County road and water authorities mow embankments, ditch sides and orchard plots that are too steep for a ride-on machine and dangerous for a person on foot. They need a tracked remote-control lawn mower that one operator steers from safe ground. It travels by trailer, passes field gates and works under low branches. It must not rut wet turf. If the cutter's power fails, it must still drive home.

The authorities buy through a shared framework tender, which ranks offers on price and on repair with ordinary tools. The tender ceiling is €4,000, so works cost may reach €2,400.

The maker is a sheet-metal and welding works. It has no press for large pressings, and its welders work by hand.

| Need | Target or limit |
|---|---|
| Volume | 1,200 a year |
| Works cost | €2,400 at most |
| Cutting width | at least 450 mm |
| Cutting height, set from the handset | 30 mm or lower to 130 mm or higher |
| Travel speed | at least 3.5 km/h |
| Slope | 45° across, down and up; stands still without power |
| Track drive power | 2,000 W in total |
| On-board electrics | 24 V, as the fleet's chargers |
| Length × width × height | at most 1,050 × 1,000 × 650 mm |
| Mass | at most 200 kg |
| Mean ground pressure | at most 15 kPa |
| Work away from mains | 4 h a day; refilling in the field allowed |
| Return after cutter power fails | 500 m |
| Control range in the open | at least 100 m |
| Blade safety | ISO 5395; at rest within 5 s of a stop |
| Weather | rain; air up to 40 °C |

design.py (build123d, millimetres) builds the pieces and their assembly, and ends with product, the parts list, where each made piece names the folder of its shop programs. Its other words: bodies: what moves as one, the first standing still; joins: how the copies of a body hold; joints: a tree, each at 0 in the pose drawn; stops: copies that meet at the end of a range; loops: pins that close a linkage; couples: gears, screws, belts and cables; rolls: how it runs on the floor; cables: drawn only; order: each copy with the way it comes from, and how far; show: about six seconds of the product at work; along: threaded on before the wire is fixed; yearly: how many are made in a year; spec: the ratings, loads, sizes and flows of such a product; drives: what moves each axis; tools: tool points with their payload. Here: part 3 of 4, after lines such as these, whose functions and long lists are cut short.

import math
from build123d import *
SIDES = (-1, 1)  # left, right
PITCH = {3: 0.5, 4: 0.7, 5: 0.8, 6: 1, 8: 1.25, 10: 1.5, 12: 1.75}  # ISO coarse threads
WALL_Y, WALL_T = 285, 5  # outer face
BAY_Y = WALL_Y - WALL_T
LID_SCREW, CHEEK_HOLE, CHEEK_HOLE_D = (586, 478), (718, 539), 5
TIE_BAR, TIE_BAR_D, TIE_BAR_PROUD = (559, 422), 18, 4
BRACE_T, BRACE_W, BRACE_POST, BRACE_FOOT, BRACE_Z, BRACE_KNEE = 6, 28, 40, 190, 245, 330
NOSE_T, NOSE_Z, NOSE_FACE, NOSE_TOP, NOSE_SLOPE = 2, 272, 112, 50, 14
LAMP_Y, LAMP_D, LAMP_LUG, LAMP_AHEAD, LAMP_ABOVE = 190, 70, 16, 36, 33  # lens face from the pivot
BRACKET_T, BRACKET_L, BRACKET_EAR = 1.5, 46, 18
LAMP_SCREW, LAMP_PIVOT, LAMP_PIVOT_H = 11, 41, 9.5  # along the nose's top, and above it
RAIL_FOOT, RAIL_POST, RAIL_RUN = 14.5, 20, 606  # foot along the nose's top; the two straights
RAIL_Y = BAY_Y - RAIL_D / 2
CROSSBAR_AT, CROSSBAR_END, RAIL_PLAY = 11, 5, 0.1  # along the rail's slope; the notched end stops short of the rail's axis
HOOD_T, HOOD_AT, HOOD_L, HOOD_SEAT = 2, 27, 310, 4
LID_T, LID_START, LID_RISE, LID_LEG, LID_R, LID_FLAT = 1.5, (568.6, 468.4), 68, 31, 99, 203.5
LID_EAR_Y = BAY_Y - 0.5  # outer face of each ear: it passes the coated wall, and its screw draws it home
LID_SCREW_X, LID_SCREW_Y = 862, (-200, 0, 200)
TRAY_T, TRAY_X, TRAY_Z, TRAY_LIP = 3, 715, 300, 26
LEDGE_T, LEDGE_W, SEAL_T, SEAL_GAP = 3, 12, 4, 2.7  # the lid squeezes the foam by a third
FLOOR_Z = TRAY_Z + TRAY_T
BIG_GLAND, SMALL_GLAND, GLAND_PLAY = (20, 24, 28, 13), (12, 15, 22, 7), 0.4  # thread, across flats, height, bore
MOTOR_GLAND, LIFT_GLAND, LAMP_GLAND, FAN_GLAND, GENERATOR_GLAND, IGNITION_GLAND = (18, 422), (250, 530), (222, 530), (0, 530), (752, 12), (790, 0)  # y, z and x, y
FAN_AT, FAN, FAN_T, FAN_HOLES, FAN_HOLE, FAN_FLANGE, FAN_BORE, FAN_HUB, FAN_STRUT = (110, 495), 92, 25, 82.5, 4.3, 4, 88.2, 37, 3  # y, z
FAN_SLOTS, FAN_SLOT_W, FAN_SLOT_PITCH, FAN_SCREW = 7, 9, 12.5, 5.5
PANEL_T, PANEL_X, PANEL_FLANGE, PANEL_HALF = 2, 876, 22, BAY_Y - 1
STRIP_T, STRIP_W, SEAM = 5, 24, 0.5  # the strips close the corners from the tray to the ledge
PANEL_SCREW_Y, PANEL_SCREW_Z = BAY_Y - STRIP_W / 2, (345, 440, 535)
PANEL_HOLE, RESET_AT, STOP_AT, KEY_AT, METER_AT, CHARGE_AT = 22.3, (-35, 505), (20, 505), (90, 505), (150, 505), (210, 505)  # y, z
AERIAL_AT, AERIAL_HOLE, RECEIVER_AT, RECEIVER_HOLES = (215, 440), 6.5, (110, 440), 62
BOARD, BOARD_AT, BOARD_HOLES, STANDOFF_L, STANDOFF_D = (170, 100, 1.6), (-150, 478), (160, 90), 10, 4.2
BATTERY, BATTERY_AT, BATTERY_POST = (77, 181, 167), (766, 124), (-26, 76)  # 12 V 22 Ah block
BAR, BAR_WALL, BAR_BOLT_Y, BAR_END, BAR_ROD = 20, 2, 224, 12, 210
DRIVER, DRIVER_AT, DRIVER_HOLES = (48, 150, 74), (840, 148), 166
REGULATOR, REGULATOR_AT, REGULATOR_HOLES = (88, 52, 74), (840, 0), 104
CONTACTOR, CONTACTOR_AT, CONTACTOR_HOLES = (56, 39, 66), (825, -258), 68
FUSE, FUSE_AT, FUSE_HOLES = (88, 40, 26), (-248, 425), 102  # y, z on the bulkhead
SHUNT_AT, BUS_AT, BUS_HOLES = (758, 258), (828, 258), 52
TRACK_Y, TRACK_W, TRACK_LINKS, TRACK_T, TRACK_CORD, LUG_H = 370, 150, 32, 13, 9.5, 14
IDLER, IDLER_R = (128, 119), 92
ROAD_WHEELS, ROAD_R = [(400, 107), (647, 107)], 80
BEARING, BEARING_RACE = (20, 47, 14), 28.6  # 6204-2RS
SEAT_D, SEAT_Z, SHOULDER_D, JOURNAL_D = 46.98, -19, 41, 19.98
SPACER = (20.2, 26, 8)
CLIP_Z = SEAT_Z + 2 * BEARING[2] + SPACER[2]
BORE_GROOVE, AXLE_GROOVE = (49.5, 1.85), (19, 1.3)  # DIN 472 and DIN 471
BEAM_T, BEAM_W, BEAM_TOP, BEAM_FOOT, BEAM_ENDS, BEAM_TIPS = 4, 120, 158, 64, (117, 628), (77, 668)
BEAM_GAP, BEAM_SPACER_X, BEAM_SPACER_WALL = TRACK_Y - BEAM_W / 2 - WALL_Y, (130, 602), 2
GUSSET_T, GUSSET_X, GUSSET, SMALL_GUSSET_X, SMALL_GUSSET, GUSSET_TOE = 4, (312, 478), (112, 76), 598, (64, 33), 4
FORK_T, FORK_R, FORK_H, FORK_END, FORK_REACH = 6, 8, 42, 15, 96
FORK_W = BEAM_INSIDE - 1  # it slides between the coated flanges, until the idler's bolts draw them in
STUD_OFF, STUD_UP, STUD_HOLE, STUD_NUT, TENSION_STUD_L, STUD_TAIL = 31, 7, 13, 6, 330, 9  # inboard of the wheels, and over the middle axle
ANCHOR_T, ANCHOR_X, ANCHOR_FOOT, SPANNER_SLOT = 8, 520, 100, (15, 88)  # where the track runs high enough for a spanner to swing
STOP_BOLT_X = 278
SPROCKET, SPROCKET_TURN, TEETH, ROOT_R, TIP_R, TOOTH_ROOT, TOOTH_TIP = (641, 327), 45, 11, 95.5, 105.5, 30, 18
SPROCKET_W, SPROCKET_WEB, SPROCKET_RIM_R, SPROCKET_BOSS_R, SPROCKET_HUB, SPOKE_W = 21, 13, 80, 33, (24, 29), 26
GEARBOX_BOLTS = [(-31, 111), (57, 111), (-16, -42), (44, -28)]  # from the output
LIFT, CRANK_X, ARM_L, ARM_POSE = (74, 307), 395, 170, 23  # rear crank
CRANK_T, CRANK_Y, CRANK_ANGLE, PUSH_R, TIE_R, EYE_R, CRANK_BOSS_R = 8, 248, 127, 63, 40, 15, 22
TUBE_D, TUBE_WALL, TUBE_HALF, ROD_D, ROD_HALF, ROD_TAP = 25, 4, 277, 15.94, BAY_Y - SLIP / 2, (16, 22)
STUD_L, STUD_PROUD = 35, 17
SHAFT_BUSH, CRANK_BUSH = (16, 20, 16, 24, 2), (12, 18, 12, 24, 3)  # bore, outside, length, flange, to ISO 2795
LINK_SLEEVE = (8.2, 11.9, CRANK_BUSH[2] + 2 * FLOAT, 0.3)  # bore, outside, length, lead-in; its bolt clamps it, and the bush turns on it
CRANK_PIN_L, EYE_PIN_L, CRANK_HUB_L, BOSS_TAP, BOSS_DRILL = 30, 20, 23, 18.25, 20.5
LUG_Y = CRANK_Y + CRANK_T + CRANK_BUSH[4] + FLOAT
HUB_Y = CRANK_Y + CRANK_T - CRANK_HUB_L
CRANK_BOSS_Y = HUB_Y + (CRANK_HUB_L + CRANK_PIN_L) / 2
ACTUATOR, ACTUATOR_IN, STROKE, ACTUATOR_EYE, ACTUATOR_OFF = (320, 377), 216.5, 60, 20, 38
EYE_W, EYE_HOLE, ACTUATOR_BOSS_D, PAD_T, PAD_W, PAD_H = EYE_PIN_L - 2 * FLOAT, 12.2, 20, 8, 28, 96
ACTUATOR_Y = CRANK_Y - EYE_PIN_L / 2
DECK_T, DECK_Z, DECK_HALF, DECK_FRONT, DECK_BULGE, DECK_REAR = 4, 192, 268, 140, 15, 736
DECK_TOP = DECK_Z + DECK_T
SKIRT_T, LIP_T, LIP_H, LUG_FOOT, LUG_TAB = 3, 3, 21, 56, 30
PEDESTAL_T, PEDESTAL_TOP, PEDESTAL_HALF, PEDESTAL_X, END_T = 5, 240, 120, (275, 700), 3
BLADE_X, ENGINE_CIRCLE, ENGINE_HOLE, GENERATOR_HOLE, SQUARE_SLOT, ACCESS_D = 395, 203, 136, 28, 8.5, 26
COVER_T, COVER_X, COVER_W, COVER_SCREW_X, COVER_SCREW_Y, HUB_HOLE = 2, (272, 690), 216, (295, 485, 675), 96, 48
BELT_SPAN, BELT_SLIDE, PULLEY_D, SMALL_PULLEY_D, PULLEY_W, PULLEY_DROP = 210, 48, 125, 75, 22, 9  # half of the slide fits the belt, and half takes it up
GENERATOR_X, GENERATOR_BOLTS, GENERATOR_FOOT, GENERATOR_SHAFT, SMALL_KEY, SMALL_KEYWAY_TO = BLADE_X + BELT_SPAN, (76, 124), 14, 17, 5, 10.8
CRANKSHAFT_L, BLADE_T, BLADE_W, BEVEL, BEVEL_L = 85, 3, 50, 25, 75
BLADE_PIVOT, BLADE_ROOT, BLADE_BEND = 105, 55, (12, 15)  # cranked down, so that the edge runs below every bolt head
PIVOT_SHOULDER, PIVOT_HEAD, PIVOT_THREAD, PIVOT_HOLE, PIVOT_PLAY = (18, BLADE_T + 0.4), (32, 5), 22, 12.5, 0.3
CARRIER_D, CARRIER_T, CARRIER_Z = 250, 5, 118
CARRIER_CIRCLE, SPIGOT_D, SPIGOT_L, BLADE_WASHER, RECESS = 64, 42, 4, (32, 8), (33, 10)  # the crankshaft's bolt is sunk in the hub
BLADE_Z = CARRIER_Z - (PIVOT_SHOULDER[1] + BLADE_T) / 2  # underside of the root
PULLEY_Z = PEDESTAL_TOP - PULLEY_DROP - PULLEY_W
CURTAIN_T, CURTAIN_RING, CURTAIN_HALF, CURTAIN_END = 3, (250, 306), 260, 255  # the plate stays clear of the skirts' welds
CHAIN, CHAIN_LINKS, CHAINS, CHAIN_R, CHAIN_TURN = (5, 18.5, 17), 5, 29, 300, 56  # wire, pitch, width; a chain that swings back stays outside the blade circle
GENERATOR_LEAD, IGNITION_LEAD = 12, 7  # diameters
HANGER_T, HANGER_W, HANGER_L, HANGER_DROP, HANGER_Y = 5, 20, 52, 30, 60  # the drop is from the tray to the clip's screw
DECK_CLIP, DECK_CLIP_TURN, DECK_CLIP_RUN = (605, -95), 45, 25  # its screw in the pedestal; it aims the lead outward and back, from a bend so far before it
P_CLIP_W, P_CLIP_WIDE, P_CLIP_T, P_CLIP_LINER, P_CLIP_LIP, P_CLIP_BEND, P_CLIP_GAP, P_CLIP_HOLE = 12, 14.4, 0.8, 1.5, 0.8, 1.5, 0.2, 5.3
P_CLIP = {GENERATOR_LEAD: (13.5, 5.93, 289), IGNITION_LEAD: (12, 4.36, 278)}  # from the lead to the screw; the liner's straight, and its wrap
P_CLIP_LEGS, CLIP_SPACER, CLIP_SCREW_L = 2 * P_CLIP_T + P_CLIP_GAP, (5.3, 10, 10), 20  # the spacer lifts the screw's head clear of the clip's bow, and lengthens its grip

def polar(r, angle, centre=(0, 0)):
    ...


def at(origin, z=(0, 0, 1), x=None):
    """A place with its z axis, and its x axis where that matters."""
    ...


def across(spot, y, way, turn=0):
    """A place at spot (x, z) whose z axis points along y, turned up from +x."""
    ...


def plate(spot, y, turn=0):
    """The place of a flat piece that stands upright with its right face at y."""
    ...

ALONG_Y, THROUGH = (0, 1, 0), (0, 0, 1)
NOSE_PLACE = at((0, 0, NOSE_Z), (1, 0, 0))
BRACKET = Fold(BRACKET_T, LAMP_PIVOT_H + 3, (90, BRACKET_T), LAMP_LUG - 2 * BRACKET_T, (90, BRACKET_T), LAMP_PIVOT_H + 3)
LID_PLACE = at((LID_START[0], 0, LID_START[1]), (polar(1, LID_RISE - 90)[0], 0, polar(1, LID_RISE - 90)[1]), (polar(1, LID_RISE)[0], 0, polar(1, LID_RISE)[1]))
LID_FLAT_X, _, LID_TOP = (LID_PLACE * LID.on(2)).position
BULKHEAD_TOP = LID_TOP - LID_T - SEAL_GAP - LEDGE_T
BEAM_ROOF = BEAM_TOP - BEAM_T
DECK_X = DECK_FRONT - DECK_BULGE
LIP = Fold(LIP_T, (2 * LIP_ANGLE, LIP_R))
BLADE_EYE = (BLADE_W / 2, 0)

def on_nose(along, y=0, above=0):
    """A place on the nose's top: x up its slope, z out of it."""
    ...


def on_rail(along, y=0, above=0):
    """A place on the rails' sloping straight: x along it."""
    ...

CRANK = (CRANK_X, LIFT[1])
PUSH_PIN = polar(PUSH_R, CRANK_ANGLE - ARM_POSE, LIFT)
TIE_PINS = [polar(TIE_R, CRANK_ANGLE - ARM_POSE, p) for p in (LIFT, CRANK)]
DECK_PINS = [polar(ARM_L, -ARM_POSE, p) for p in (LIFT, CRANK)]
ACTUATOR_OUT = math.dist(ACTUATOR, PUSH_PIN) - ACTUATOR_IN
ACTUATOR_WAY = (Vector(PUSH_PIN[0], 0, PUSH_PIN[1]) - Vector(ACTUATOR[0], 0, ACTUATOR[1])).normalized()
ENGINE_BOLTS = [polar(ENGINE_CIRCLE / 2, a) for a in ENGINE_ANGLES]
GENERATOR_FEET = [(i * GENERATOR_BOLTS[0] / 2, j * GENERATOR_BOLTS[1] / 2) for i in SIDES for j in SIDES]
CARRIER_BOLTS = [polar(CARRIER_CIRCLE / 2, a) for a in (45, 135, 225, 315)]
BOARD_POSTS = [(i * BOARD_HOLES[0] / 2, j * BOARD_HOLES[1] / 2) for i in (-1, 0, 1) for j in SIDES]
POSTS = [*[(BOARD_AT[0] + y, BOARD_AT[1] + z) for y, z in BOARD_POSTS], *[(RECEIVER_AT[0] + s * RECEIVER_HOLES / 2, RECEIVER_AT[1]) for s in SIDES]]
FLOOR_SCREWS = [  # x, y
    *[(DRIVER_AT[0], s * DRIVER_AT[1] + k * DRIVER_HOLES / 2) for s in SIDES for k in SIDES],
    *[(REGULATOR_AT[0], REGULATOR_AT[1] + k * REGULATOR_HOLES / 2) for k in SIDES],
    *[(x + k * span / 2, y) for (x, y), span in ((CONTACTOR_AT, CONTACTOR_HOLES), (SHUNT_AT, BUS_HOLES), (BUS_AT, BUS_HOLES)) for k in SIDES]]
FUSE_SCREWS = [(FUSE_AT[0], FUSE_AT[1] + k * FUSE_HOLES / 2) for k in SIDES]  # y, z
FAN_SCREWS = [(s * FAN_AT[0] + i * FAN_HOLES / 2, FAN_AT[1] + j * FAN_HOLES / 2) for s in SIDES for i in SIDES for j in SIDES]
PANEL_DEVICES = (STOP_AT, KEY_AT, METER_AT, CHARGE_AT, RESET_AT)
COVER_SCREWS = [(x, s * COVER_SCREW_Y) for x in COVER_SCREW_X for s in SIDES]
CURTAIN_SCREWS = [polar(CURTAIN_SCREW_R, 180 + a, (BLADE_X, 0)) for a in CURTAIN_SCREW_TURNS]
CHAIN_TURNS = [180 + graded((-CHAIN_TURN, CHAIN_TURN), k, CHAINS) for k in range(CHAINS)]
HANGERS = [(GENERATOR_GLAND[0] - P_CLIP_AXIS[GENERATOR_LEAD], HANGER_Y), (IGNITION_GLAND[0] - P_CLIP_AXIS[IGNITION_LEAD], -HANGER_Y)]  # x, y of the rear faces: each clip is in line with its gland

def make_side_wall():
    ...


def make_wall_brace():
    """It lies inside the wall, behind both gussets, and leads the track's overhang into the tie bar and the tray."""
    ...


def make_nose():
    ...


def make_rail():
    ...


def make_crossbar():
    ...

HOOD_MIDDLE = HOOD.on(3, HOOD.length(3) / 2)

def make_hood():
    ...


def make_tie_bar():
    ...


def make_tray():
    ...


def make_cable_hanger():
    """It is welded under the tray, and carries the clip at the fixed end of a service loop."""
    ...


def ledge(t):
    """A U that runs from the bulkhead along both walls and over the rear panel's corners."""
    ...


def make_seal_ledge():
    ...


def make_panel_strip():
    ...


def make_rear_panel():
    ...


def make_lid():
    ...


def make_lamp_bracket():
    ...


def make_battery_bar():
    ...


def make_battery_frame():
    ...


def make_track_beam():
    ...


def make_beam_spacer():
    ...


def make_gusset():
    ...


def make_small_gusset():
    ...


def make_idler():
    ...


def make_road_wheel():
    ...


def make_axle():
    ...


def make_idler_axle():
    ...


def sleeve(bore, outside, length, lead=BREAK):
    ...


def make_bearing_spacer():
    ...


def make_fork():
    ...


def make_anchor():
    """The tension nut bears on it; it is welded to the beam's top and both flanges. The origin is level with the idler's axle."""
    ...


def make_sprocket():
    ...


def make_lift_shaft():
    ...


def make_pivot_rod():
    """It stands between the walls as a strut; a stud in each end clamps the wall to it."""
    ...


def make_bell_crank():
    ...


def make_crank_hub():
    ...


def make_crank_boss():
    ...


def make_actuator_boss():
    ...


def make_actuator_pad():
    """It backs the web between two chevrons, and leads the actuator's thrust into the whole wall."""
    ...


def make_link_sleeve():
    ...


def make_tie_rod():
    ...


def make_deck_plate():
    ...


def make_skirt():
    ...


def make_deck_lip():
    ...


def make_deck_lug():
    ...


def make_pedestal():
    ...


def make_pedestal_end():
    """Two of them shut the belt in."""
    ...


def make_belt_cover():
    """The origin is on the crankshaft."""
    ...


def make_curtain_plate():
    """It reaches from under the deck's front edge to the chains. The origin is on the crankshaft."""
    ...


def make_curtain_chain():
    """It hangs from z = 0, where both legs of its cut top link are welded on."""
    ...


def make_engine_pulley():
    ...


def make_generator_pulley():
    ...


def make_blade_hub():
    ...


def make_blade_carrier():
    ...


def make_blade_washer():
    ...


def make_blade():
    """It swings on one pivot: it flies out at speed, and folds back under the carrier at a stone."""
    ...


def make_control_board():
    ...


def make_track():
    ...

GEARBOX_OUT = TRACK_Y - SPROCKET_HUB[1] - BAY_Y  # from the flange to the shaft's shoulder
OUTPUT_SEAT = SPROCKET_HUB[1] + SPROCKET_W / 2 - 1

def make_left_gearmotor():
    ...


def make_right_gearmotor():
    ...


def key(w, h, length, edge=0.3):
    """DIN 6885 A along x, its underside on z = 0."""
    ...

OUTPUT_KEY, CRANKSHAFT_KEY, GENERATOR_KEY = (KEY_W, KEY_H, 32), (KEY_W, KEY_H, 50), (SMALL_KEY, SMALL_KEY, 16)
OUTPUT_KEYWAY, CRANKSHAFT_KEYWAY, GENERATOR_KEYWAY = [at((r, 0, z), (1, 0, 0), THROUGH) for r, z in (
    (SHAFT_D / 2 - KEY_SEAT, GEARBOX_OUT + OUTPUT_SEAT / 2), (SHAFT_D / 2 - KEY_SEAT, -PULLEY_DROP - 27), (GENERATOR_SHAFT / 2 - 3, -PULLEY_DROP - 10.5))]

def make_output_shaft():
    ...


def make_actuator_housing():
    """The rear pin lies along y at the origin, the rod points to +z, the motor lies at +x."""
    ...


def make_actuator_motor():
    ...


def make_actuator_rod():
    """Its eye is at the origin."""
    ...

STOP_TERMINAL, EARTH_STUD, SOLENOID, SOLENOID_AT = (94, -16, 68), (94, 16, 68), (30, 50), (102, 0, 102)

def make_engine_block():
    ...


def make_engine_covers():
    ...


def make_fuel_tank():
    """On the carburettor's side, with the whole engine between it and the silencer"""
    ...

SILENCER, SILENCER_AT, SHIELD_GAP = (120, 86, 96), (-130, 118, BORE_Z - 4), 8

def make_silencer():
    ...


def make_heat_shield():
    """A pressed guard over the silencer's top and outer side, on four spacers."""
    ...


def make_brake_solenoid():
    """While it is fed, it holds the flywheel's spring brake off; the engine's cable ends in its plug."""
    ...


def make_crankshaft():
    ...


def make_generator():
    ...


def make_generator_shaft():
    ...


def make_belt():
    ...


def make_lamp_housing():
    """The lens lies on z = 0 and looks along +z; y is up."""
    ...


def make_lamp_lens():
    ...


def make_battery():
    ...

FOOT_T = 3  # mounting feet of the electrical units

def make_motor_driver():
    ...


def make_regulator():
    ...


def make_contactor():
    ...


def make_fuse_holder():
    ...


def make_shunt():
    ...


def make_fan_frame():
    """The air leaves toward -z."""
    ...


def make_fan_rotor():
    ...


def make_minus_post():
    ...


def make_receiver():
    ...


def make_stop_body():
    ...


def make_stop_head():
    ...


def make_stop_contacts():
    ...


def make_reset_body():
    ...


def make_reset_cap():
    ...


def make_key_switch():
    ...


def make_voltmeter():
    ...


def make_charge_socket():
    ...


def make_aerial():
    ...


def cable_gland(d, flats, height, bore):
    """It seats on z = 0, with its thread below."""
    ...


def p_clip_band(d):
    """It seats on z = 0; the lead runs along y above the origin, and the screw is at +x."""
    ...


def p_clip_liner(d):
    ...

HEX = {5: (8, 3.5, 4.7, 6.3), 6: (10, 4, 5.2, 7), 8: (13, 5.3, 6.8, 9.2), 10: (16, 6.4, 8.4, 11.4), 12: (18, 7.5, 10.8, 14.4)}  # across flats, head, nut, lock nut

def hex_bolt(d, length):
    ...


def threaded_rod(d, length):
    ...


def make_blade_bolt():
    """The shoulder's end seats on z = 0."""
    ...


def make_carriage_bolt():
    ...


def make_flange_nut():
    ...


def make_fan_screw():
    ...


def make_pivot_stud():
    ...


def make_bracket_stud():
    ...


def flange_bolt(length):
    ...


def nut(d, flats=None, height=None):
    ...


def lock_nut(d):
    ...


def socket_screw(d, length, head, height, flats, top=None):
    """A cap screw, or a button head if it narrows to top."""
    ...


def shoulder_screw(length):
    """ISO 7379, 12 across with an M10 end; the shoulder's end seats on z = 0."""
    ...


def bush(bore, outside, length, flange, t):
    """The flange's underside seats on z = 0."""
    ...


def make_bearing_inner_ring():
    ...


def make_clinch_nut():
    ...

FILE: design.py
def make_bore_circlip():
    r = BORE_GROOVE[0] / 2
    with BuildPart() as ring:
        with BuildSketch():
            Circle(r)
            with Locations((0, -0.9)):
                Circle(r - 3.5, mode=Mode.SUBTRACT)
            with Locations((-6.2, 4.3 - r), (6.2, 4.3 - r)):
                Circle(2.8)
                Circle(1.25, mode=Mode.SUBTRACT)  # for the pliers
            Rectangle(6, 2 * r, align=(Align.CENTER, Align.MAX), mode=Mode.SUBTRACT)
        extrude(amount=1.75)
    return ring.part


def make_shaft_circlip():
    r = AXLE_GROOVE[0] / 2
    with BuildPart() as ring:
        with BuildSketch():
            with Locations((0, 0.5)):
                Circle(r + 2.1)
            with Locations((-4, -r - 1.3), (4, -r - 1.3)):
                Circle(2.1)
                Circle(1, mode=Mode.SUBTRACT)  # for the pliers
            Circle(r, mode=Mode.SUBTRACT)
            Rectangle(3.4, 2 * r, align=(Align.CENTER, Align.MAX), mode=Mode.SUBTRACT)
        extrude(amount=1.2)
    return ring.part


# Places


def upright(spot, s, y, t, turn=0):
    """A flat piece of thickness t on side s, with its inner face y from the middle."""
    return plate(spot, y + t if s > 0 else -y, turn)


def below(x, y, z, turn=0):
    """A place whose z axis points down."""
    return Location((x, y, z), (180, 0, turn))


def on_panel(spot, deep=0, way=1):
    """A place at (y, z) of the rear panel, deep inside its outer face; way 1 looks outward."""
    return at((PANEL_X - deep, *spot), (way, 0, 0), (0, way, 0))


def on_floor(spot, turn=0, above=0):
    return Location((*spot, FLOOR_Z + above), (0, 0, turn))


def on_bulkhead(spot, above=0):
    return at((TRAY_X + TRAY_T + above, *spot), (1, 0, 0))


def on_spindle(z, x=0, y=0, turn=0):
    """A place that turns with the blades, which lie across the machine."""
    return Location((BLADE_X, 0, z), (0, 0, 90 + turn)) * Location((x, y, 0))


FLIP = Rotation(180, 0, 0)
WHEELS = [(s, spot) for s in SIDES for spot in (IDLER, *ROAD_WHEELS)]
HUBS = [across(spot, s * TRACK_Y, s) for s, spot in WHEELS]
BEARING_SEATS = [hub * Pos(0, 0, z) for hub in HUBS for z in (SEAT_Z, SEAT_Z + BEARING[2] + SPACER[2])]
OUTPUTS = [across(SPROCKET, s * BAY_Y, s, SPROCKET_TURN) for s in SIDES]
GEARBOX_SEATS = [across((SPROCKET[0] + x, SPROCKET[1] + z), s * WALL_Y, s) for s in SIDES for x, z in GEARBOX_BOLTS]
STUDS = [(IDLER[0] + FORK_REACH, s * (TRACK_Y - STUD_OFF), IDLER[1] + STUD_UP) for s in SIDES]
STOP_HEAD = BEAM_ROOF - HEX[8][2] - HEX[8][1]  # the fork passes under it, and the idler's rim meets it
TENSION_TRAVEL = STOP_BOLT_X - HEX[8][0] / 2 - IDLER[0] - math.sqrt(IDLER_R**2 - (STOP_HEAD - IDLER[1]) ** 2)
LINK_PINS = [(s, pin) for s in SIDES for pin in (*TIE_PINS, *DECK_PINS)]
ACTUATORS = [at((ACTUATOR[0], s * ACTUATOR_Y, ACTUATOR[1]), tuple(ACTUATOR_WAY), (ACTUATOR_WAY.Z, 0, -ACTUATOR_WAY.X)) for s in SIDES]
ENGINE, GENERATOR = Location((BLADE_X, 0, PEDESTAL_TOP)), Location((GENERATOR_X, 0, PEDESTAL_TOP))
BLADE_TURNS, WASHER_Z = (0, 180), CARRIER_Z + CARRIER_T + RECESS[1]
LAMP_PIVOTS = [on_nose(LAMP_PIVOT, s * LAMP_Y, LAMP_PIVOT_H).position for s in SIDES]
LAMPS = [at((p.X - LAMP_AHEAD, p.Y, p.Z + LAMP_ABOVE), (-1, 0, 0), (0, -1, 0)) for p in LAMP_PIVOTS]
BIG_GLANDS = [*[on_bulkhead((s * MOTOR_GLAND[0], MOTOR_GLAND[1])) for s in SIDES], on_floor(GENERATOR_GLAND), on_floor(IGNITION_GLAND)]
SMALL_GLANDS = [at((TRAY_X, s * y, z), (-1, 0, 0)) for y, z in (LIFT_GLAND, LAMP_GLAND) for s in SIDES] + [at((TRAY_X, *FAN_GLAND), (-1, 0, 0))]
HANGER_SEATS = [at((x, y, TRAY_Z - HANGER_DROP), (1, 0, 0)) for x, y in HANGERS]
CLIP_SEATS = [*HANGER_SEATS, Location((*DECK_CLIP, PEDESTAL_TOP), (0, 0, DECK_CLIP_TURN))]  # under the screws
CLIPS = [seat * Pos(-P_CLIP[d][0], 0, 0) for seat, d in zip(CLIP_SEATS, (GENERATOR_LEAD, IGNITION_LEAD, IGNITION_LEAD))]
FANS = [at((TRAY_X - FAN_T, s * FAN_AT[0], FAN_AT[1]), (1, 0, 0)) for s in SIDES]
BAR_Z = FLOOR_Z + BATTERY[2]
HOOD_PLACE = on_rail(HOOD_AT, 0, HOOD_SEAT - HOOD_MIDDLE.inverse().position.Z) * Rotation(0, 0, -90) * HOOD_MIDDLE.inverse()

if __name__ == "__main__":
    wall, rail, strip, beam, beam_spacer, gusset, small_gusset = make_side_wall(), make_rail(), make_panel_strip(), make_track_beam(), make_beam_spacer(), make_gusset(), make_small_gusset()
    idler, road_wheel, idler_axle, road_axle, spacer, fork, anchor = make_idler(), make_road_wheel(), make_idler_axle(), make_axle(), make_bearing_spacer(), make_fork(), make_anchor()
    inner_ring, outer_ring = make_bearing_inner_ring(), sleeve(BEARING_RACE + 0.2, BEARING[1], BEARING[2])
    bore_clip, shaft_clip, short_bolt, track, sprocket, output = make_bore_circlip(), make_shaft_circlip(), flange_bolt(20), make_track(), make_sprocket(), make_output_shaft()
    crank, crank_hub, crank_boss, actuator_boss, tie_rod = make_bell_crank(), make_crank_hub(), make_crank_boss(), make_actuator_boss(), make_tie_rod()
    housing, motor, rod, shaft_bush, crank_bush = make_actuator_housing(), make_actuator_motor(), make_actuator_rod(), bush(*SHAFT_BUSH), bush(*CRANK_BUSH)
    link_bolt, link_sleeve, eye_pin, crank_pin = flange_bolt(25), make_link_sleeve(), shoulder_screw(EYE_PIN_L), shoulder_screw(CRANK_PIN_L)
    pad, brace, pivot_stud, bracket_stud, pedestal_end = make_actuator_pad(), make_wall_brace(), make_pivot_stud(), make_bracket_stud(), make_pedestal_end()
    blade_bolt, carriage_bolt, flange_nut, fan_frame, fan_rotor, fan_screw = make_blade_bolt(), make_carriage_bolt(), make_flange_nut(), make_fan_frame(), make_fan_rotor(), make_fan_screw()
    skirt, lug, blade, bracket, lamp, lens = make_skirt(), make_deck_lug(), make_blade(), make_lamp_bracket(), make_lamp_housing(), make_lamp_lens()
    big_gland, big_gland_nut, small_gland, small_gland_nut = cable_gland(*BIG_GLAND), nut(BIG_GLAND[0], 26, 5), cable_gland(*SMALL_GLAND), nut(SMALL_GLAND[0], 17, 5)
    battery, driver, clinch, standoff = make_battery(), make_motor_driver(), make_clinch_nut(), sleeve(3, STANDOFF_D, STANDOFF_L, 0)
    output_key, output_washer, gearbox_washer, pivot_washer = key(*OUTPUT_KEY), sleeve(13, 30, 3, 0), sleeve(8.4, 24, 2, 0), sleeve(10.5, 20, 2, 0)
    lock_nuts = {d: lock_nut(d) for d in HEX}

    bolts = {size: hex_bolt(*size) for size in ((5, 12), (5, 30), (6, 16), (8, 16), (8, 20), (8, 60), (10, 50))}
    cover_screw, floor_screw, bracket_screw, board_screw = socket_screw(5, 10, 9.5, 2.75, 3, 3.8), socket_screw(5, 10, 8.5, 5, 4), socket_screw(5, 12, 8.5, 5, 4), socket_screw(3, 6, 5.5, 3, 2.5)
    stop_nut, tension_nut, stud_nut, eye_nut, panel_nut = nut(8), nut(12), nut(12, height=STUD_NUT), nut(10, height=5), nut(22, 27, 6)
    battery_rod, tension_stud = threaded_rod(6, BAR_ROD), threaded_rod(12, TENSION_STUD_L)
    hanger, clip_band, clip_liner = make_cable_hanger(), p_clip_band(IGNITION_LEAD), p_clip_liner(IGNITION_LEAD)
    clip_spacer, clip_screw, chain = sleeve(*CLIP_SPACER, 0), socket_screw(5, CLIP_SCREW_L, 8.5, 5, 4), make_curtain_chain()
    assembly = Compound(children=[
        *[upright((0, 0), s, BAY_Y, WALL_T) * wall for s in SIDES],  # Side wall
        *[upright((0, 0), s, BAY_Y - BRACE_T, BRACE_T) * brace for s in SIDES],  # Wall brace
        NOSE_PLACE * make_nose(),  # Nose-1
        *[on_nose(RAIL_FOOT, s * RAIL_Y) * rail for s in SIDES],  # Rail
        on_rail(CROSSBAR_AT) * at((0, 0, 0), (1, 0, 0), ALONG_Y) * make_crossbar(),  # Crossbar-1
        HOOD_PLACE * make_hood(),  # Hood-1
        across(TIE_BAR, 0, 1) * make_tie_bar(),  # Tie bar-1
        at((TRAY_X, 0, BULKHEAD_TOP), (1, 0, 0), (0, 0, -1)) * make_tray(),  # Tray-1
        Location((TRAY_X + TRAY_T, 0, BULKHEAD_TOP)) * make_seal_ledge(),  # Seal ledge-1
        Location((TRAY_X + TRAY_T, 0, BULKHEAD_TOP + LEDGE_T)) * ledge(SEAL_T),  # Lid seal-1
        on_floor((BATTERY_AT[0], 0)) * make_battery_frame(),  # Battery frame-1
        *[seat * Pos(0, 0, -HANGER_T) * hanger for seat in HANGER_SEATS],  # Cable hanger
        *[on_panel((s * PANEL_SCREW_Y, PANEL_SCREW_Z[1]), PANEL_T + STRIP_T) * strip for s in SIDES],  # Panel strip
        *[Location((BEAM_SPACER_X[0], s * (WALL_Y + BEAM_GAP / 2), BEAM_TOP - BEAM_GAP / 2)) * beam_spacer for s in SIDES],  # Beam spacer
        *[at((0, s * TRACK_Y - BEAM_W / 2, BEAM_FOOT), ALONG_Y, THROUGH) * beam for s in SIDES],  # Track beam
        *[at((x - s * GUSSET_T / 2, s * WALL_Y, BEAM_TOP), (s, 0, 0), (0, s, 0)) * gusset for s in SIDES for x in GUSSET_X],  # Gusset
        *[at((SMALL_GUSSET_X - s * GUSSET_T / 2, s * WALL_Y, BEAM_TOP), (s, 0, 0), (0, s, 0)) * small_gusset for s in SIDES],  # Small gusset
        *[across(CRANK, s * CRANK_BOSS_Y, s) * crank_boss for s in SIDES],  # Crank boss
        *[across(ACTUATOR, s * CRANK_Y, s) * actuator_boss for s in SIDES],  # Actuator boss
        *[upright(ACTUATOR, s, BAY_Y - PAD_T, PAD_T) * pad for s in SIDES],  # Actuator pad
        *[hub * idler for hub in HUBS[::3]],  # Idler
        *[hub * idler_axle for hub in HUBS[::3]],  # Idler axle
        *[HUBS[k] * road_wheel for k in (1, 2, 4, 5)],  # Road wheel
        *[HUBS[k] * road_axle for k in (1, 2, 4, 5)],  # Axle
        *[seat * outer_ring for seat in BEARING_SEATS],  # Bearing outer ring
        *[seat * inner_ring for seat in BEARING_SEATS],  # Bearing inner ring
        *[hub * Pos(0, 0, SEAT_Z + BEARING[2]) * spacer for hub in HUBS],  # Bearing spacer
        *[hub * Pos(0, 0, CLIP_Z) * bore_clip for hub in HUBS],  # Bore circlip
        *[hub * Pos(0, 0, CLIP_Z) * shaft_clip for hub in HUBS],  # Shaft circlip
        *[across(spot, s * TRACK_Y + e * BEAM_W / 2, e) * short_bolt for s, spot in WHEELS for e in SIDES],  # Axle bolt
        *[across((IDLER[0] - FORK_END, IDLER[1]), s * TRACK_Y - FORK_W / 2, 1) * fork for s in SIDES],  # Fork
        *[at(stud, (-1, 0, 0)) * Pos(0, 0, STUD_TAIL) * tension_stud for stud in STUDS],  # Tension stud
        *[at(stud, (way, 0, 0)) * Pos(0, 0, off) * stud_nut for stud in STUDS for way, off in ((1, FORK_T), (-1, 0))],  # Stud nut
        *[at((ANCHOR_X, *stud[1:]), (-1, 0, 0)) * tension_nut for stud in STUDS],  # Tension nut
        *[at((ANCHOR_X + (s > 0) * ANCHOR_T, s * TRACK_Y, IDLER[1]), (-s, 0, 0), (0, -s, 0)) * anchor for s in SIDES],  # Anchor
        *[below(STOP_BOLT_X, s * TRACK_Y, BEAM_ROOF - HEX[8][2], 90) * bolts[8, 60] for s in SIDES],  # Stop bolt
        *[below(STOP_BOLT_X, s * TRACK_Y, BEAM_ROOF, 90) * stop_nut for s in SIDES],  # Stop nut
        *[Location((STOP_BOLT_X, s * TRACK_Y, BEAM_TOP)) * stop_nut for s in SIDES],  # Stop nut
        across(SPROCKET, -BAY_Y, -1) * make_left_gearmotor(),  # Left gearmotor-1
        across(SPROCKET, BAY_Y, 1) * make_right_gearmotor(),  # Right gearmotor-1
        *[place * output for place in OUTPUTS],  # Output shaft
        *[seat * gearbox_washer for seat in GEARBOX_SEATS],  # Gearbox washer
        *[seat * Pos(0, 0, 2) * bolts[8, 20] for seat in GEARBOX_SEATS],  # Gearbox bolt
        *[place * OUTPUT_KEYWAY * output_key for place in OUTPUTS],  # Sprocket key
        *[across(SPROCKET, s * TRACK_Y, s, SPROCKET_TURN) * sprocket for s in SIDES],  # Sprocket
        *[across(SPROCKET, s * (TRACK_Y + SPROCKET_W / 2), s) * output_washer for s in SIDES],  # Sprocket washer
        *[across(SPROCKET, s * (TRACK_Y + SPROCKET_W / 2 + 3), s) * lock_nuts[12] for s in SIDES],  # Sprocket nut
        *[plate((0, 0), s * TRACK_Y) * track for s in SIDES],  # Track
        across(LIFT, 0, 1) * make_lift_shaft(),  # Lift shaft-1
        across(LIFT, 0, 1) * make_pivot_rod(),  # Pivot rod-1
        *[across(LIFT, s * (WALL_Y + STUD_PROUD), s) * pivot_stud for s in SIDES],  # Pivot stud
        *[across(LIFT, s * WALL_Y, s) * pivot_washer for s in SIDES],  # Pivot washer
        *[across(LIFT, s * (WALL_Y + 2), s) * lock_nuts[10] for s in SIDES],  # Pivot nut
        *[upright(pivot, s, CRANK_Y, CRANK_T, -ARM_POSE) * crank for pivot in (LIFT, CRANK) for s in SIDES],  # Bell crank
        *[across(CRANK, s * HUB_Y, s) * crank_hub for s in SIDES],  # Crank hub
        *[across(LIFT, s * TUBE_HALF, s) * shaft_bush for s in SIDES],  # Shaft bush
        *[across(CRANK, s * y, s * way) * crank_bush for s in SIDES for y, way in ((HUB_Y, -1), (HUB_Y + CRANK_HUB_L, 1))],  # Pivot bush
        *[across(CRANK, s * CRANK_BOSS_Y, -s) * crank_pin for s in SIDES],  # Crank pin
        *[upright(TIE_PINS[0], s, LUG_Y, CRANK_T) * tie_rod for s in SIDES],  # Tie rod
        *[across(pin, s * (CRANK_Y + CRANK_T), s) * crank_bush for s, pin in LINK_PINS],  # Link bush
        *[across(pin, s * LUG_Y, -s) * link_sleeve for s, pin in LINK_PINS],  # Link sleeve
        *[across(pin, s * (LUG_Y - LINK_SLEEVE[2]), -s) * link_bolt for s, pin in LINK_PINS],  # Link bolt
        *[place * housing for place in ACTUATORS],  # Actuator housing
        *[place * motor for place in ACTUATORS],  # Actuator motor
        *[place * Pos(0, 0, ACTUATOR_IN + ACTUATOR_OUT) * rod for place in ACTUATORS],  # Actuator rod
        *[across(pin, s * CRANK_Y, -s) * eye_pin for pin in (ACTUATOR, PUSH_PIN) for s in SIDES],  # Eye pin
        *[across(PUSH_PIN, s * (CRANK_Y + CRANK_T), s) * eye_nut for s in SIDES],  # Eye nut
        Location((DECK_X, 0, DECK_Z)) * make_deck_plate(),  # Deck plate-1
        *[upright((DECK_FRONT, DECK_Z), s, DECK_HALF - SKIRT_T, SKIRT_T) * skirt for s in SIDES],  # Skirt
        at((DECK_X - LIP_T, 0, DECK_Z), (1, 0, 0), ALONG_Y) * LIP.on(0, LIP.length(0) / 2).inverse() * make_deck_lip(),  # Deck lip-1
        *[upright(pin, s, LUG_Y, CRANK_T) * lug for s in SIDES for pin in DECK_PINS],  # Deck lug
        at((0, -PEDESTAL_HALF, DECK_TOP), ALONG_Y, THROUGH) * make_pedestal(),  # Pedestal-1
        *[at((x, 0, DECK_TOP), (1, 0, 0), ALONG_Y) * pedestal_end for x in (PEDESTAL_X[0], PEDESTAL_X[1] - END_T)],  # Pedestal end
        Location((BLADE_X, 0, DECK_Z - COVER_T)) * make_belt_cover(),  # Belt cover-1
        *[below(*spot, DECK_Z - COVER_T) * bolts[5, 12] for spot in COVER_SCREWS],  # Belt cover screw
        Location((BLADE_X, 0, DECK_Z - CURTAIN_T)) * make_curtain_plate(),  # Curtain plate-1
        *[Location((*polar(CHAIN_R, a, (BLADE_X, 0)), DECK_Z - CURTAIN_T), (0, 0, a)) * chain for a in CHAIN_TURNS],  # Curtain chain
        *[below(*spot, DECK_Z - CURTAIN_T) * bolts[5, 12] for spot in CURTAIN_SCREWS],  # Curtain screw
        ENGINE * make_engine_block(),  # Engine block-1
        ENGINE * make_engine_covers(),  # Engine covers-1
        ENGINE * make_fuel_tank(),  # Fuel tank-1
        ENGINE * make_silencer(),  # Silencer-1
        ENGINE * Pos(SILENCER_AT) * make_heat_shield(),  # Heat shield-1
        ENGINE * Pos(SOLENOID_AT) * make_brake_solenoid(),  # Brake solenoid-1
        on_spindle(PEDESTAL_TOP) * make_crankshaft(),  # Crankshaft-1
        GENERATOR * make_generator(),  # Generator-1
        GENERATOR * make_generator_shaft(),  # Generator shaft-1
        *[below(BLADE_X + x, y, PEDESTAL_TOP - PEDESTAL_T) * short_bolt for x, y in ENGINE_BOLTS],  # Mounting bolt
        *[below(GENERATOR_X + x, y, PEDESTAL_TOP - PEDESTAL_T) * carriage_bolt for x, y in GENERATOR_FEET],  # Generator bolt
        *[GENERATOR * Pos(x, y, GENERATOR_FOOT) * flange_nut for x, y in GENERATOR_FEET],  # Generator nut
        on_spindle(PEDESTAL_TOP) * CRANKSHAFT_KEYWAY * key(*CRANKSHAFT_KEY),  # Crankshaft key-1
        GENERATOR * GENERATOR_KEYWAY * key(*GENERATOR_KEY),  # Generator key-1
        on_spindle(PULLEY_Z) * make_engine_pulley(),  # Engine pulley-1
        Location((GENERATOR_X, 0, PULLEY_Z)) * make_generator_pulley(),  # Generator pulley-1
        below(GENERATOR_X, 0, PULLEY_Z) * sleeve(6.6, 22, 2, 0),  # Pulley washer-1
        below(GENERATOR_X, 0, PULLEY_Z - 2) * bolts[6, 16],  # Pulley bolt-1
        Location((BLADE_X, 0, PULLEY_Z + PULLEY_W / 2)) * make_belt(),  # Belt-1
        on_spindle(CARRIER_Z + CARRIER_T) * make_blade_hub(),  # Blade hub-1
        on_spindle(CARRIER_Z) * make_blade_carrier(),  # Blade carrier-1
        *[on_spindle(CARRIER_Z, *p) * FLIP * bolts[8, 16] for p in CARRIER_BOLTS],  # Carrier bolt
        on_spindle(WASHER_Z) * FLIP * make_blade_washer(),  # Blade washer-1
        on_spindle(WASHER_Z - BLADE_WASHER[1]) * FLIP * bolts[10, 50],  # Crankshaft bolt-1
        *[on_spindle(BLADE_Z, BLADE_PIVOT - BLADE_EYE[0], turn=turn) * blade for turn in BLADE_TURNS],  # Blade
        *[on_spindle(CARRIER_Z, BLADE_PIVOT, turn=turn) * FLIP * blade_bolt for turn in BLADE_TURNS],  # Blade bolt
        *[on_spindle(CARRIER_Z + CARRIER_T, BLADE_PIVOT, turn=turn) * lock_nuts[12] for turn in BLADE_TURNS],  # Blade nut
        *[on_nose(0, s * LAMP_Y) * Rotation(0, 0, -90) * BRACKET.on(2, BRACKET.legs[2] / 2).inverse() * bracket for s in SIDES],  # Lamp bracket
        *[on_nose(LAMP_PIVOT, s * LAMP_Y, BRACKET_T) * FLIP * bracket_stud for s in SIDES],  # Bracket stud
        *[on_nose(LAMP_SCREW, s * LAMP_Y, BRACKET_T) * bracket_screw for s in SIDES],  # Bracket screw
        *[on_nose(x, s * LAMP_Y, -NOSE_T) * FLIP * lock_nuts[5] for x in (LAMP_SCREW, LAMP_PIVOT) for s in SIDES],  # Lamp nut
        *[place * lamp for place in LAMPS],  # Lamp housing
        *[place * lens for place in LAMPS],  # Lamp lens
        *[across((p.X, p.Z), p.Y + s * (LAMP_LUG / 2 + BRACKET_T), s) * bolts[5, 30] for s, p in zip(SIDES, LAMP_PIVOTS)],  # Lamp bolt
        *[across((p.X, p.Z), p.Y - s * (LAMP_LUG / 2 + BRACKET_T), -s) * lock_nuts[5] for s, p in zip(SIDES, LAMP_PIVOTS)],  # Lamp nut
        *[place * big_gland for place in BIG_GLANDS],  # Cable gland
        *[place * Pos(0, 0, -TRAY_T) * FLIP * big_gland_nut for place in BIG_GLANDS],  # Gland nut
        *[place * small_gland for place in SMALL_GLANDS],  # Small gland
        *[place * Pos(0, 0, -TRAY_T) * FLIP * small_gland_nut for place in SMALL_GLANDS],  # Small gland nut
        CLIPS[0] * p_clip_band(GENERATOR_LEAD),  # Large P-clip band-1
        CLIPS[0] * p_clip_liner(GENERATOR_LEAD),  # Large P-clip liner-1
        *[place * clip_band for place in CLIPS[1:]],  # Small P-clip band
        *[place * clip_liner for place in CLIPS[1:]],  # Small P-clip liner
        *[seat * Pos(0, 0, P_CLIP_LEGS) * clip_spacer for seat in CLIP_SEATS],  # Clip spacer
        *[seat * Pos(0, 0, P_CLIP_LEGS + CLIP_SPACER[2]) * clip_screw for seat in CLIP_SEATS],  # Clip screw
        *[on_floor((DRIVER_AT[0], s * DRIVER_AT[1]), s * 90) * driver for s in SIDES],  # Motor driver
        on_floor(REGULATOR_AT, 90) * make_regulator(),  # Regulator-1
        on_floor(CONTACTOR_AT) * make_contactor(),  # Contactor-1
        on_bulkhead(FUSE_AT) * make_fuse_holder(),  # Main fuse-1
        *[on_bulkhead(spot, FOOT_T) * floor_screw for spot in FUSE_SCREWS],  # Fuse screw
        on_floor(SHUNT_AT) * make_shunt(),  # Shunt-1
        on_floor(BUS_AT) * make_minus_post(),  # Minus post-1
        *[on_floor(spot, 0, FOOT_T) * floor_screw for spot in FLOOR_SCREWS],  # Floor screw
        *[place * fan_frame for place in FANS],  # Fan frame
        *[place * fan_rotor for place in FANS],  # Fan rotor
        *[on_bulkhead(spot) * fan_screw for spot in FAN_SCREWS],  # Fan screw
        *[on_floor((BATTERY_AT[0], s * BATTERY_AT[1])) * battery for s in SIDES],  # Battery
        Location((BATTERY_AT[0], 0, BAR_Z + BAR / 2)) * make_battery_bar(),  # Battery bar-1
        *[Location((BATTERY_AT[0], s * BAR_BOLT_Y, BAR_Z + BAR + 10)) * battery_rod for s in SIDES],  # Battery rod
        *[Location((BATTERY_AT[0], s * BAR_BOLT_Y, BAR_Z + BAR)) * lock_nuts[6] for s in SIDES],  # Battery nut
        *[below(BATTERY_AT[0], s * BAR_BOLT_Y, TRAY_Z) * lock_nuts[6] for s in SIDES],  # Battery nut
        at((PANEL_X, 0, TRAY_Z), (-1, 0, 0)) * make_rear_panel(),  # Rear panel-1
        *[on_panel(spot, 0, -1) * standoff for spot in POSTS],  # Standoff
        on_panel(BOARD_AT, STANDOFF_L, -1) * make_control_board(),  # Control board-1
        on_panel(RECEIVER_AT, STANDOFF_L, -1) * make_receiver(),  # Receiver-1
        *[on_panel(spot, STANDOFF_L + (BOARD[2] if k < len(BOARD_POSTS) else 2), -1) * board_screw for k, spot in enumerate(POSTS)],  # Board screw
        on_panel(STOP_AT) * make_stop_body(),  # Stop button body-1
        on_panel(STOP_AT) * make_stop_head(),  # Stop button head-1
        on_panel(STOP_AT) * make_stop_contacts(),  # Stop button contacts-1
        on_panel(RESET_AT) * make_reset_body(),  # Reset button body-1
        on_panel(RESET_AT) * make_reset_cap(),  # Reset button cap-1
        on_panel(KEY_AT) * make_key_switch(),  # Key switch-1
        on_panel(METER_AT) * make_voltmeter(),  # Voltmeter-1
        on_panel(CHARGE_AT) * make_charge_socket(),  # Charge socket-1
        *[on_panel(spot, PANEL_T, -1) * panel_nut for spot in PANEL_DEVICES],  # Panel nut
        on_panel(AERIAL_AT) * make_aerial(),  # Aerial-1
        on_panel(AERIAL_AT, PANEL_T, -1) * nut(6.35, 9, 2.5),  # Aerial nut-1
        *[on_panel((s * PANEL_SCREW_Y, z)) * cover_screw for s in SIDES for z in PANEL_SCREW_Z],  # Cover screw
        LID_PLACE * make_lid(),  # Lid-1
        *[below(LID_SCREW_X, y, LID_TOP - LID_T - PANEL_T) * clinch for y in LID_SCREW_Y],  # Clinch nut
        *[across(LID_SCREW, s * (LID_EAR_Y - LID_T), -s) * clinch for s in SIDES],  # Clinch nut
        *[below(*spot, TRAY_Z) * clinch for spot in FLOOR_SCREWS],  # Clinch nut
        *[on_bulkhead(spot, -TRAY_T) * FLIP * clinch for spot in FUSE_SCREWS],  # Clinch nut
        *[Location((*spot, DECK_TOP)) * clinch for spot in COVER_SCREWS + CURTAIN_SCREWS],  # Clinch nut
        *[Location((LID_SCREW_X, y, LID_TOP)) * cover_screw for y in LID_SCREW_Y],  # Cover screw
        *[across(LID_SCREW, s * WALL_Y, s) * cover_screw for s in SIDES],  # Cover screw
    ])


# Product

RED, BLACK, ZINC = "#cc151b paint", "black paint", "zinc steel"
STEEL, TURNING_STEEL = "mild steel S235", "free-cutting steel 11SMnPb30"
NAMES = ("left", "right")


def copies(piece, *numbers):
    return [f"{piece}-{k}" for k in numbers or (1,)]


def span(piece, first, last):
    return copies(piece, *range(first, last + 1))


def made(material, finish, *pieces):
    return {p: {"folder": p.lower().replace(" ", "_"), "material": material, "finish": finish} for p in pieces}


def bought(name, material, finish, grams, *threads, **more):
    return {"bought": name, "material": material, "finish": finish, "grams": grams, **({"threads": list(threads)} if threads else {}), **more}


def locked(kind, d, length, grams, head=0):
    """A bolt whose thread comes with a locking patch, to DIN 267-28."""
    return bought(f"{kind} M{d} x {length}, class 8.8, zinc plated, with locking patch", "steel, class 8.8", ZINC, grams, thread(True, d, -head, -length))


def thread(male, d, z0, z1, spot=(0, 0), pitch=None):
    return {"male": male, "d": d, "pitch": pitch or PITCH[d], "from": [*spot, z0], "to": [*spot, z1]}


GEARMOTOR = "brushless gear motor 24 V 1000 W, 3000 rpm, geared 30:1, with Hall sensors and spring brake"
ENGINE_NAME = "petrol engine 224 cc, 4.5 kW, vertical shaft 25 mm, recoil start, spark arrester, spring flywheel brake 8 N m with release solenoid 24 V 10 W"
GENERATOR_NAME = "permanent-magnet generator 28 V 1.5 kW, three-phase"
ACTUATOR_NAME = "electric linear actuator 24 V, 1500 N, 6 mm/s, stroke 60, self-locking, with end switches and position potentiometer"
BEARING_NAME = "sealed ball bearing 6204-2RS, 20 x 47 x 14"
STOP_NAME = "emergency stop button 22 mm, 40 mm head, twist release, 2 NC"
RESET_NAME = "sealed push button 22 mm, momentary, 24 V 5 A, with solder tags"
FAN_NAME = "axial fan 92 x 92 x 25, 24 V 3 W, 87 m3/h, with finger guard"
LAMP_NAME = "LED work lamp 24 V 14 W, round, 70 mm, IP67"
LARGE_CLIP_NAME, SMALL_CLIP_NAME = [f"P-clip {d} mm, band {P_CLIP_W} wide, rubber-lined steel, M5" for d in P_CLIP]
FLANGE_BOLT = locked("hex flange bolt", 8, 20, 17, 2.5)
CRANK_BUSH_NAME = "flanged sintered bush 12 x 18 x 12, flange 24 x 3"
BUSH_METAL = ("sintered bronze SINT-A50, oil-soaked", "bronze")
PIN_METAL = ("alloy steel 12.9", "blackened steel")
PANEL_THREAD = thread(True, 22, -0.5, -13, pitch=1.5)

PIECES = {
    **made("structural steel S355", RED, "Side wall", "Wall brace"),
    **made(STEEL, RED, "Nose", "Rail", "Crossbar", "Hood", "Tie bar", "Tray", "Seal ledge", "Battery frame", "Panel strip", "Beam spacer", "Track beam", "Gusset", "Small gusset", "Crank boss", "Actuator boss",
           "Actuator pad", "Anchor", "Lid", "Deck plate", "Skirt", "Deck lip", "Deck lug", "Pedestal", "Pedestal end", "Belt cover"),
    **made("steel DC01", RED, "Rear panel"),
    **made(STEEL, BLACK, "Lift shaft", "Bell crank", "Crank hub", "Tie rod", "Battery bar", "Curtain plate"),
    **made(STEEL, ZINC, "Fork", "Blade washer"),
    **made("structural steel S355", BLACK, "Blade carrier"),
    **made("steel C45", ZINC, "Axle", "Idler axle", "Pivot rod", "Link sleeve"),
    **made("steel C45", BLACK, "Blade hub"),
    **made(TURNING_STEEL, ZINC, "Bearing spacer", "Engine pulley", "Generator pulley"),
    **made("cast iron", "cast iron", "Idler", "Road wheel"),
    **made("ductile iron", "#232426 paint", "Sprocket"),
    **made("spring steel", "blackened steel", "Blade"),  # the strip is 65Mn
    **made("steel DC01", ZINC, "Lamp bracket"),
    **made("FR4", "green", "Control board"),
    **made(STEEL, RED, "Cable hanger"),
    "Track": bought("rubber track 150 x 60 x 32, with steel cores and cords", "rubber", "#2e3033 rubber", 10000),
    "Left gearmotor": bought(GEARMOTOR, "aluminium and steel", BLACK, 7200, *[thread(False, 8, -16, 0, p) for p in GEARBOX_BOLTS]),
    "Right gearmotor": bought(GEARMOTOR, "aluminium and steel", BLACK, 7200, *[thread(False, 8, -16, 0, (x, -y)) for x, y in GEARBOX_BOLTS]),
    "Output shaft": bought(GEARMOTOR, "alloy steel", "steel", 840, thread(True, 12, GEARBOX_OUT + OUTPUT_SEAT + 1, GEARBOX_OUT + OUTPUT_SEAT + 22)),
    "Engine block": bought(ENGINE_NAME, "cast aluminium", "aluminium", 11000, *[thread(False, 8, 18, 0, p) for p in ENGINE_BOLTS]),
    "Engine covers": bought(ENGINE_NAME, "PP and pressed steel", "#26282c plastic", 1600),
    "Fuel tank": bought(ENGINE_NAME, "HDPE", "black plastic", 500),
    "Silencer": bought(ENGINE_NAME, "steel", BLACK, 900),
    "Heat shield": bought(ENGINE_NAME, "aluminised steel", BLACK, 180),
    "Brake solenoid": bought(ENGINE_NAME, "steel and copper", ZINC, 250),

    "Crankshaft": bought(ENGINE_NAME, "forged steel", "steel", 940, thread(False, 10, 30 - CRANKSHAFT_L, -CRANKSHAFT_L)),
    "Generator": bought(GENERATOR_NAME, "aluminium, steel and copper", "aluminium", 2900),
    "Generator shaft": bought(GENERATOR_NAME, "steel", "steel", 1150, thread(False, 6, 19 - PULLEY_DROP - PULLEY_W, 1 - PULLEY_DROP - PULLEY_W)),
    "Belt": bought("cogged narrow V-belt XPZ 737, 9.7 x 8", "rubber", "black rubber", 48, flexible=True),  # it carries 3 kW on the small pulley at 5000 rpm; the generator asks 1.8
    "Curtain chain": bought("short-link steel chain 5 x 18.5, cut to 4 1/2 links", STEEL, BLACK, 42),
    "Actuator housing": bought(ACTUATOR_NAME, "aluminium and zinc", "aluminium", 450),
    "Actuator motor": bought(ACTUATOR_NAME, "steel", ZINC, 300),
    "Actuator rod": bought(ACTUATOR_NAME, "stainless steel", "chrome", 250),
    "Lamp housing": bought(LAMP_NAME, "aluminium", "chrome", 130),
    "Lamp lens": bought(LAMP_NAME, "PC", "#eef0f0 plastic", 22),
    "Battery": bought("sealed lead-acid battery 12 V 22 Ah", "ABS and lead", "black plastic", 6200),
    "Motor driver": bought("brushless motor driver 24 V 50 A, 90 A peak, with its own 100 A fuse, enable input and brake output", "aluminium", "aluminium", 550),
    "Regulator": bought("three-phase rectifier with regulator 28 V 55 A, battery current limit 6 A by shunt, temperature compensated", "aluminium", "aluminium", 620),
    "Shunt": bought("battery shunt 200 A 50 mV with temperature sensor", "PA6 and brass", "black plastic", 90),
    "Contactor": bought("sealed dc contactor 200 A, coil 24 V 6 W", "PA6", "black plastic", 330),
    "Main fuse": bought("three-way fuse block with MEGA fuse 175 A, MIDI fuse 70 A and blade fuse 10 A, 58 V", "PA6", "black plastic", 130),
    "Minus post": bought("bus bar 250 A with six studs", "PA6 and copper", "black plastic", 90),
    "Fan frame": bought(FAN_NAME, "PBT-GF30", "black plastic", 50),
    "Fan rotor": bought(FAN_NAME, "PBT-GF30 on a steel ring magnet", "dark grey plastic", 34),
    "Receiver": bought("radio receiver 2.4 GHz, 6 channels, 5 V, i-BUS output, with failsafe", "ABS", "black plastic", 18),
    "Aerial": bought("stub aerial 2.4 GHz with SMA bulkhead", "TPE and brass", "black plastic", 8, thread(True, 6.35, -0.5, -10, pitch=0.7)),
    "Aerial nut": bought("SMA panel nut 1/4-36", "brass", "brass", 1, thread(False, 6.35, 0, 2.5, pitch=0.7)),
    "Stop button body": bought(STOP_NAME, "PA6", "yellow plastic", 14, PANEL_THREAD),
    "Stop button head": bought(STOP_NAME, "PA6", "red plastic", 14),
    "Stop button contacts": bought(STOP_NAME, "PA6", "grey plastic", 28),
    "Reset button body": bought(RESET_NAME, "PA6", "black plastic", 31, PANEL_THREAD),
    "Reset button cap": bought(RESET_NAME, "PC", "green plastic", 2.5),
    "Key switch": bought("key switch 22 mm, 24 V 10 A", "zinc", "chrome", 60, PANEL_THREAD),
    "Voltmeter": bought("panel voltmeter 22 mm, 6 to 100 V dc", "PC", "black plastic", 20, PANEL_THREAD),
    "Charge socket": bought("charging socket 22 mm, two poles, 10 A, with cap", "PA6", "black plastic", 25, PANEL_THREAD),
    "Panel nut": bought("panel nut M22 x 1.5", "PA6", "grey plastic", 3, thread(False, 22, 0, 6, pitch=1.5)),
    "Cable gland": bought("sealing cable gland M20 x 1.5, for 7 to 13 mm, IP68", "PA6", "grey plastic", 10, thread(True, BIG_GLAND[0], 0, -8, pitch=1.5)),
    "Gland nut": bought("gland lock nut M20 x 1.5", "PA6", "grey plastic", 1.6, thread(False, BIG_GLAND[0], 0, 5, pitch=1.5)),
    "Small gland nut": bought("gland lock nut M12 x 1.5", "PA6", "grey plastic", 0.8, thread(False, SMALL_GLAND[0], 0, 5, pitch=1.5)),
    "Large P-clip band": bought(LARGE_CLIP_NAME, ZINC, ZINC, 5.9),
    "Large P-clip liner": bought(LARGE_CLIP_NAME, "rubber EPDM", "black rubber", 1.3, flexible=True),
    "Small P-clip band": bought(SMALL_CLIP_NAME, ZINC, ZINC, 4.7),
    "Small P-clip liner": bought(SMALL_CLIP_NAME, "rubber EPDM", "black rubber", 0.8, flexible=True),
    "Clip spacer": bought("round steel spacer 5.3 x 10 x 10, zinc plated", "steel", ZINC, 4.4),
    "Clip screw": locked("socket cap screw", 5, CLIP_SCREW_L, 4.4),
    "Lid seal": bought("self-adhesive closed-cell foam tape 12 x 4, three lengths", "EPDM foam", "black rubber", 6),  # it keeps the lid's gutters out of the box
    "Bearing outer ring": bought(BEARING_NAME, "bearing steel", "steel", 76),
    "Bearing inner ring": bought(BEARING_NAME, "bearing steel", "steel", 30),
    "Bore circlip": bought("bore circlip DIN 472 47 x 1.75, groove 49.5 x 1.85", "spring steel", "blackened spring steel", 6.5),
    "Shaft circlip": bought("shaft circlip DIN 471 20 x 1.2, groove 19 x 1.3", "spring steel", "blackened spring steel", 1.3),
    "Shaft bush": bought("flanged sintered bush 16 x 20 x 16, flange 24 x 2", *BUSH_METAL, 14),
    "Pivot bush": bought(CRANK_BUSH_NAME, *BUSH_METAL, 15),
    "Link bush": bought(CRANK_BUSH_NAME, *BUSH_METAL, 15),
    "Eye pin": bought(f"shoulder screw 12 x {EYE_PIN_L} with M10 end and locking patch, class 12.9", *PIN_METAL, 43, thread(True, 10, -3, -16)),
    "Crank pin": bought(f"shoulder screw 12 x {CRANK_PIN_L} with M10 end and locking patch, class 12.9", *PIN_METAL, 52, thread(True, 10, -3, -16)),
    "Pivot stud": locked("stud with hex socket", 10, STUD_L, 20),
    "Link bolt": locked("hex flange bolt", 8, 25, 19, 2.5),
    "Gearbox bolt": locked("hex bolt", 8, 20, 14),
    "Carrier bolt": locked("hex bolt", 8, 16, 12),
    "Crankshaft bolt": locked("hex bolt", 10, 50, 42),
    "Blade bolt": bought("rotary mower blade bolt M12 x 22, shoulder 18 x 3.4, low head 32 with hex socket, class 10.9", "alloy steel 10.9", ZINC, 48, thread(True, 12, -2, -PIVOT_THREAD)),
    "Generator bolt": bought("carriage bolt M8 x 30, DIN 603, class 8.8, zinc plated", "steel, class 8.8", ZINC, 16.5, thread(True, 8, -8, -30)),
    "Generator nut": bought("serrated flange nut M8, class 8, zinc plated, DIN 6923", "steel, class 8", ZINC, 8, thread(False, 8, 0, 8)),
    "Pulley bolt": locked("hex bolt", 6, 16, 6),
    "Sprocket key": bought("parallel key DIN6885 A 8 x 7 x 32, steel C45", "steel C45", "bright steel", 13),
    "Crankshaft key": bought("parallel key DIN6885 A 8 x 7 x 50, steel C45", "steel C45", "bright steel", 21),
    "Generator key": bought("parallel key DIN6885 A 5 x 5 x 16, steel C45", "steel C45", "bright steel", 3),
    "Axle bolt": FLANGE_BOLT,
    "Mounting bolt": FLANGE_BOLT,
    "Gearbox washer": bought("large washer DIN 9021 8.4 x 24 x 2", "steel", "blackened steel", 6),
    "Sprocket washer": bought("plain washer 13 x 30 x 3", "steel", ZINC, 13),
    "Pulley washer": bought("large washer DIN 440 6.6 x 22 x 2", "steel", ZINC, 5),
    "Bracket screw": {"bought": "ISO4762 M5x12", "finish": "blackened steel"},
    **{piece: {"bought": name} for piece, name in {
        "Tension stud": f"ROD M12x{TENSION_STUD_L}", "Stud nut": "ISO4035 M12", "Tension nut": "ISO4032 M12", "Stop bolt": "ISO4017 M8x60", "Stop nut": "ISO4032 M8", "Sprocket nut": "ISO7040 M12",
        "Pivot washer": "ISO7089 M10", "Pivot nut": "ISO7040 M10", "Eye nut": "ISO4035 M10", "Belt cover screw": "ISO4017 M5x12", "Curtain screw": "ISO4017 M5x12", "Blade nut": "ISO7040 M12", "Bracket stud": "STUD M5x12",
        "Lamp bolt": "ISO4017 M5x30", "Lamp nut": "ISO7040 M5", "Floor screw": "ISO4762 M5x10", "Fuse screw": "ISO4762 M5x10", "Fan screw": f"TAPPING {FAN_SCREW}x13", "Battery rod": f"ROD M6x{BAR_ROD}", "Battery nut": "ISO7040 M6",
        "Small gland": "GLAND M12", "Standoff": "STANDOFF M3x10", "Board screw": "ISO4762 M3x6", "Cover screw": "ISO7380 M5x10", "Clinch nut": "CLINCH M5"}.items()},  # floor, board, cover and curtain screws get liquid thread locker, which has no join
}
PIECES["Pivot rod"]["threads"] = [thread(False, 10, s * (ROD_HALF - ROD_TAP[0]), s * ROD_HALF) for s in SIDES]

FORWARD, REARWARD, UPWARD, DOWNWARD = [-1, 0, 0], [1, 0, 0], [0, 0, 1], [0, 0, -1]
BODIES, JOINTS, JOINS, STOPS, LOOPS, COUPLES, DRIVES = {"frame": ["Side wall-1"]}, [], [], [], [], [], []
WHEEL_COPIES = ["Idler-1", "Road wheel-1", "Road wheel-2", "Idler-2", "Road wheel-3", "Road wheel-4"]
AXLE_COPIES = ["Idler axle-1", "Axle-1", "Axle-2", "Idler axle-2", "Axle-3", "Axle-4"]
WHEEL_NAMES = [f"{side} {wheel}" for side in NAMES for wheel in ("idler", "middle wheel", "rear wheel")]
TRAY_NUTS = span("Clinch nut", 6, 5 + len(FLOOR_SCREWS + FUSE_SCREWS))
DECK_NUTS = span("Clinch nut", 6 + len(TRAY_NUTS), 5 + len(TRAY_NUTS + COVER_SCREWS + CURTAIN_SCREWS))
ENGINE_PIECES = ["Engine block-1", "Engine covers-1", "Fuel tank-1", "Silencer-1", "Heat shield-1", "Brake solenoid-1"]
P_CLIPS = [[f"{size} P-clip {part}-{k}" for part in ("band", "liner")] for size, k in (("Large", 1), ("Small", 1), ("Small", 2))]  # in the order of CLIPS
TRACK_SPEED = 600  # degrees a second at the sprocket: 4 km/h
TENSION_TURNS = TENSION_TRAVEL * 360 / PITCH[12]  # degrees
TRACK_PEAK, ENGINE_PEAK = 155, 14.5  # N m
LIFT_RANGE = [-ACTUATOR_OUT, STROKE - ACTUATOR_OUT]


def joint(name, on, moves, spot, y=0, axis=ALONG_Y, kind="hinge", **more):
    BODIES[name] = moves
    JOINTS.append({"name": name, "type": kind, "on": on, "moves": name, "at": [spot[0], y, spot[1]], "axis": list(axis), **more})


def join(how, one, *others):
    JOINS.extend([one, other, how] for other in others)


def link_pins(*numbers):
    return copies("Link sleeve", *numbers) + copies("Link bolt", *numbers)
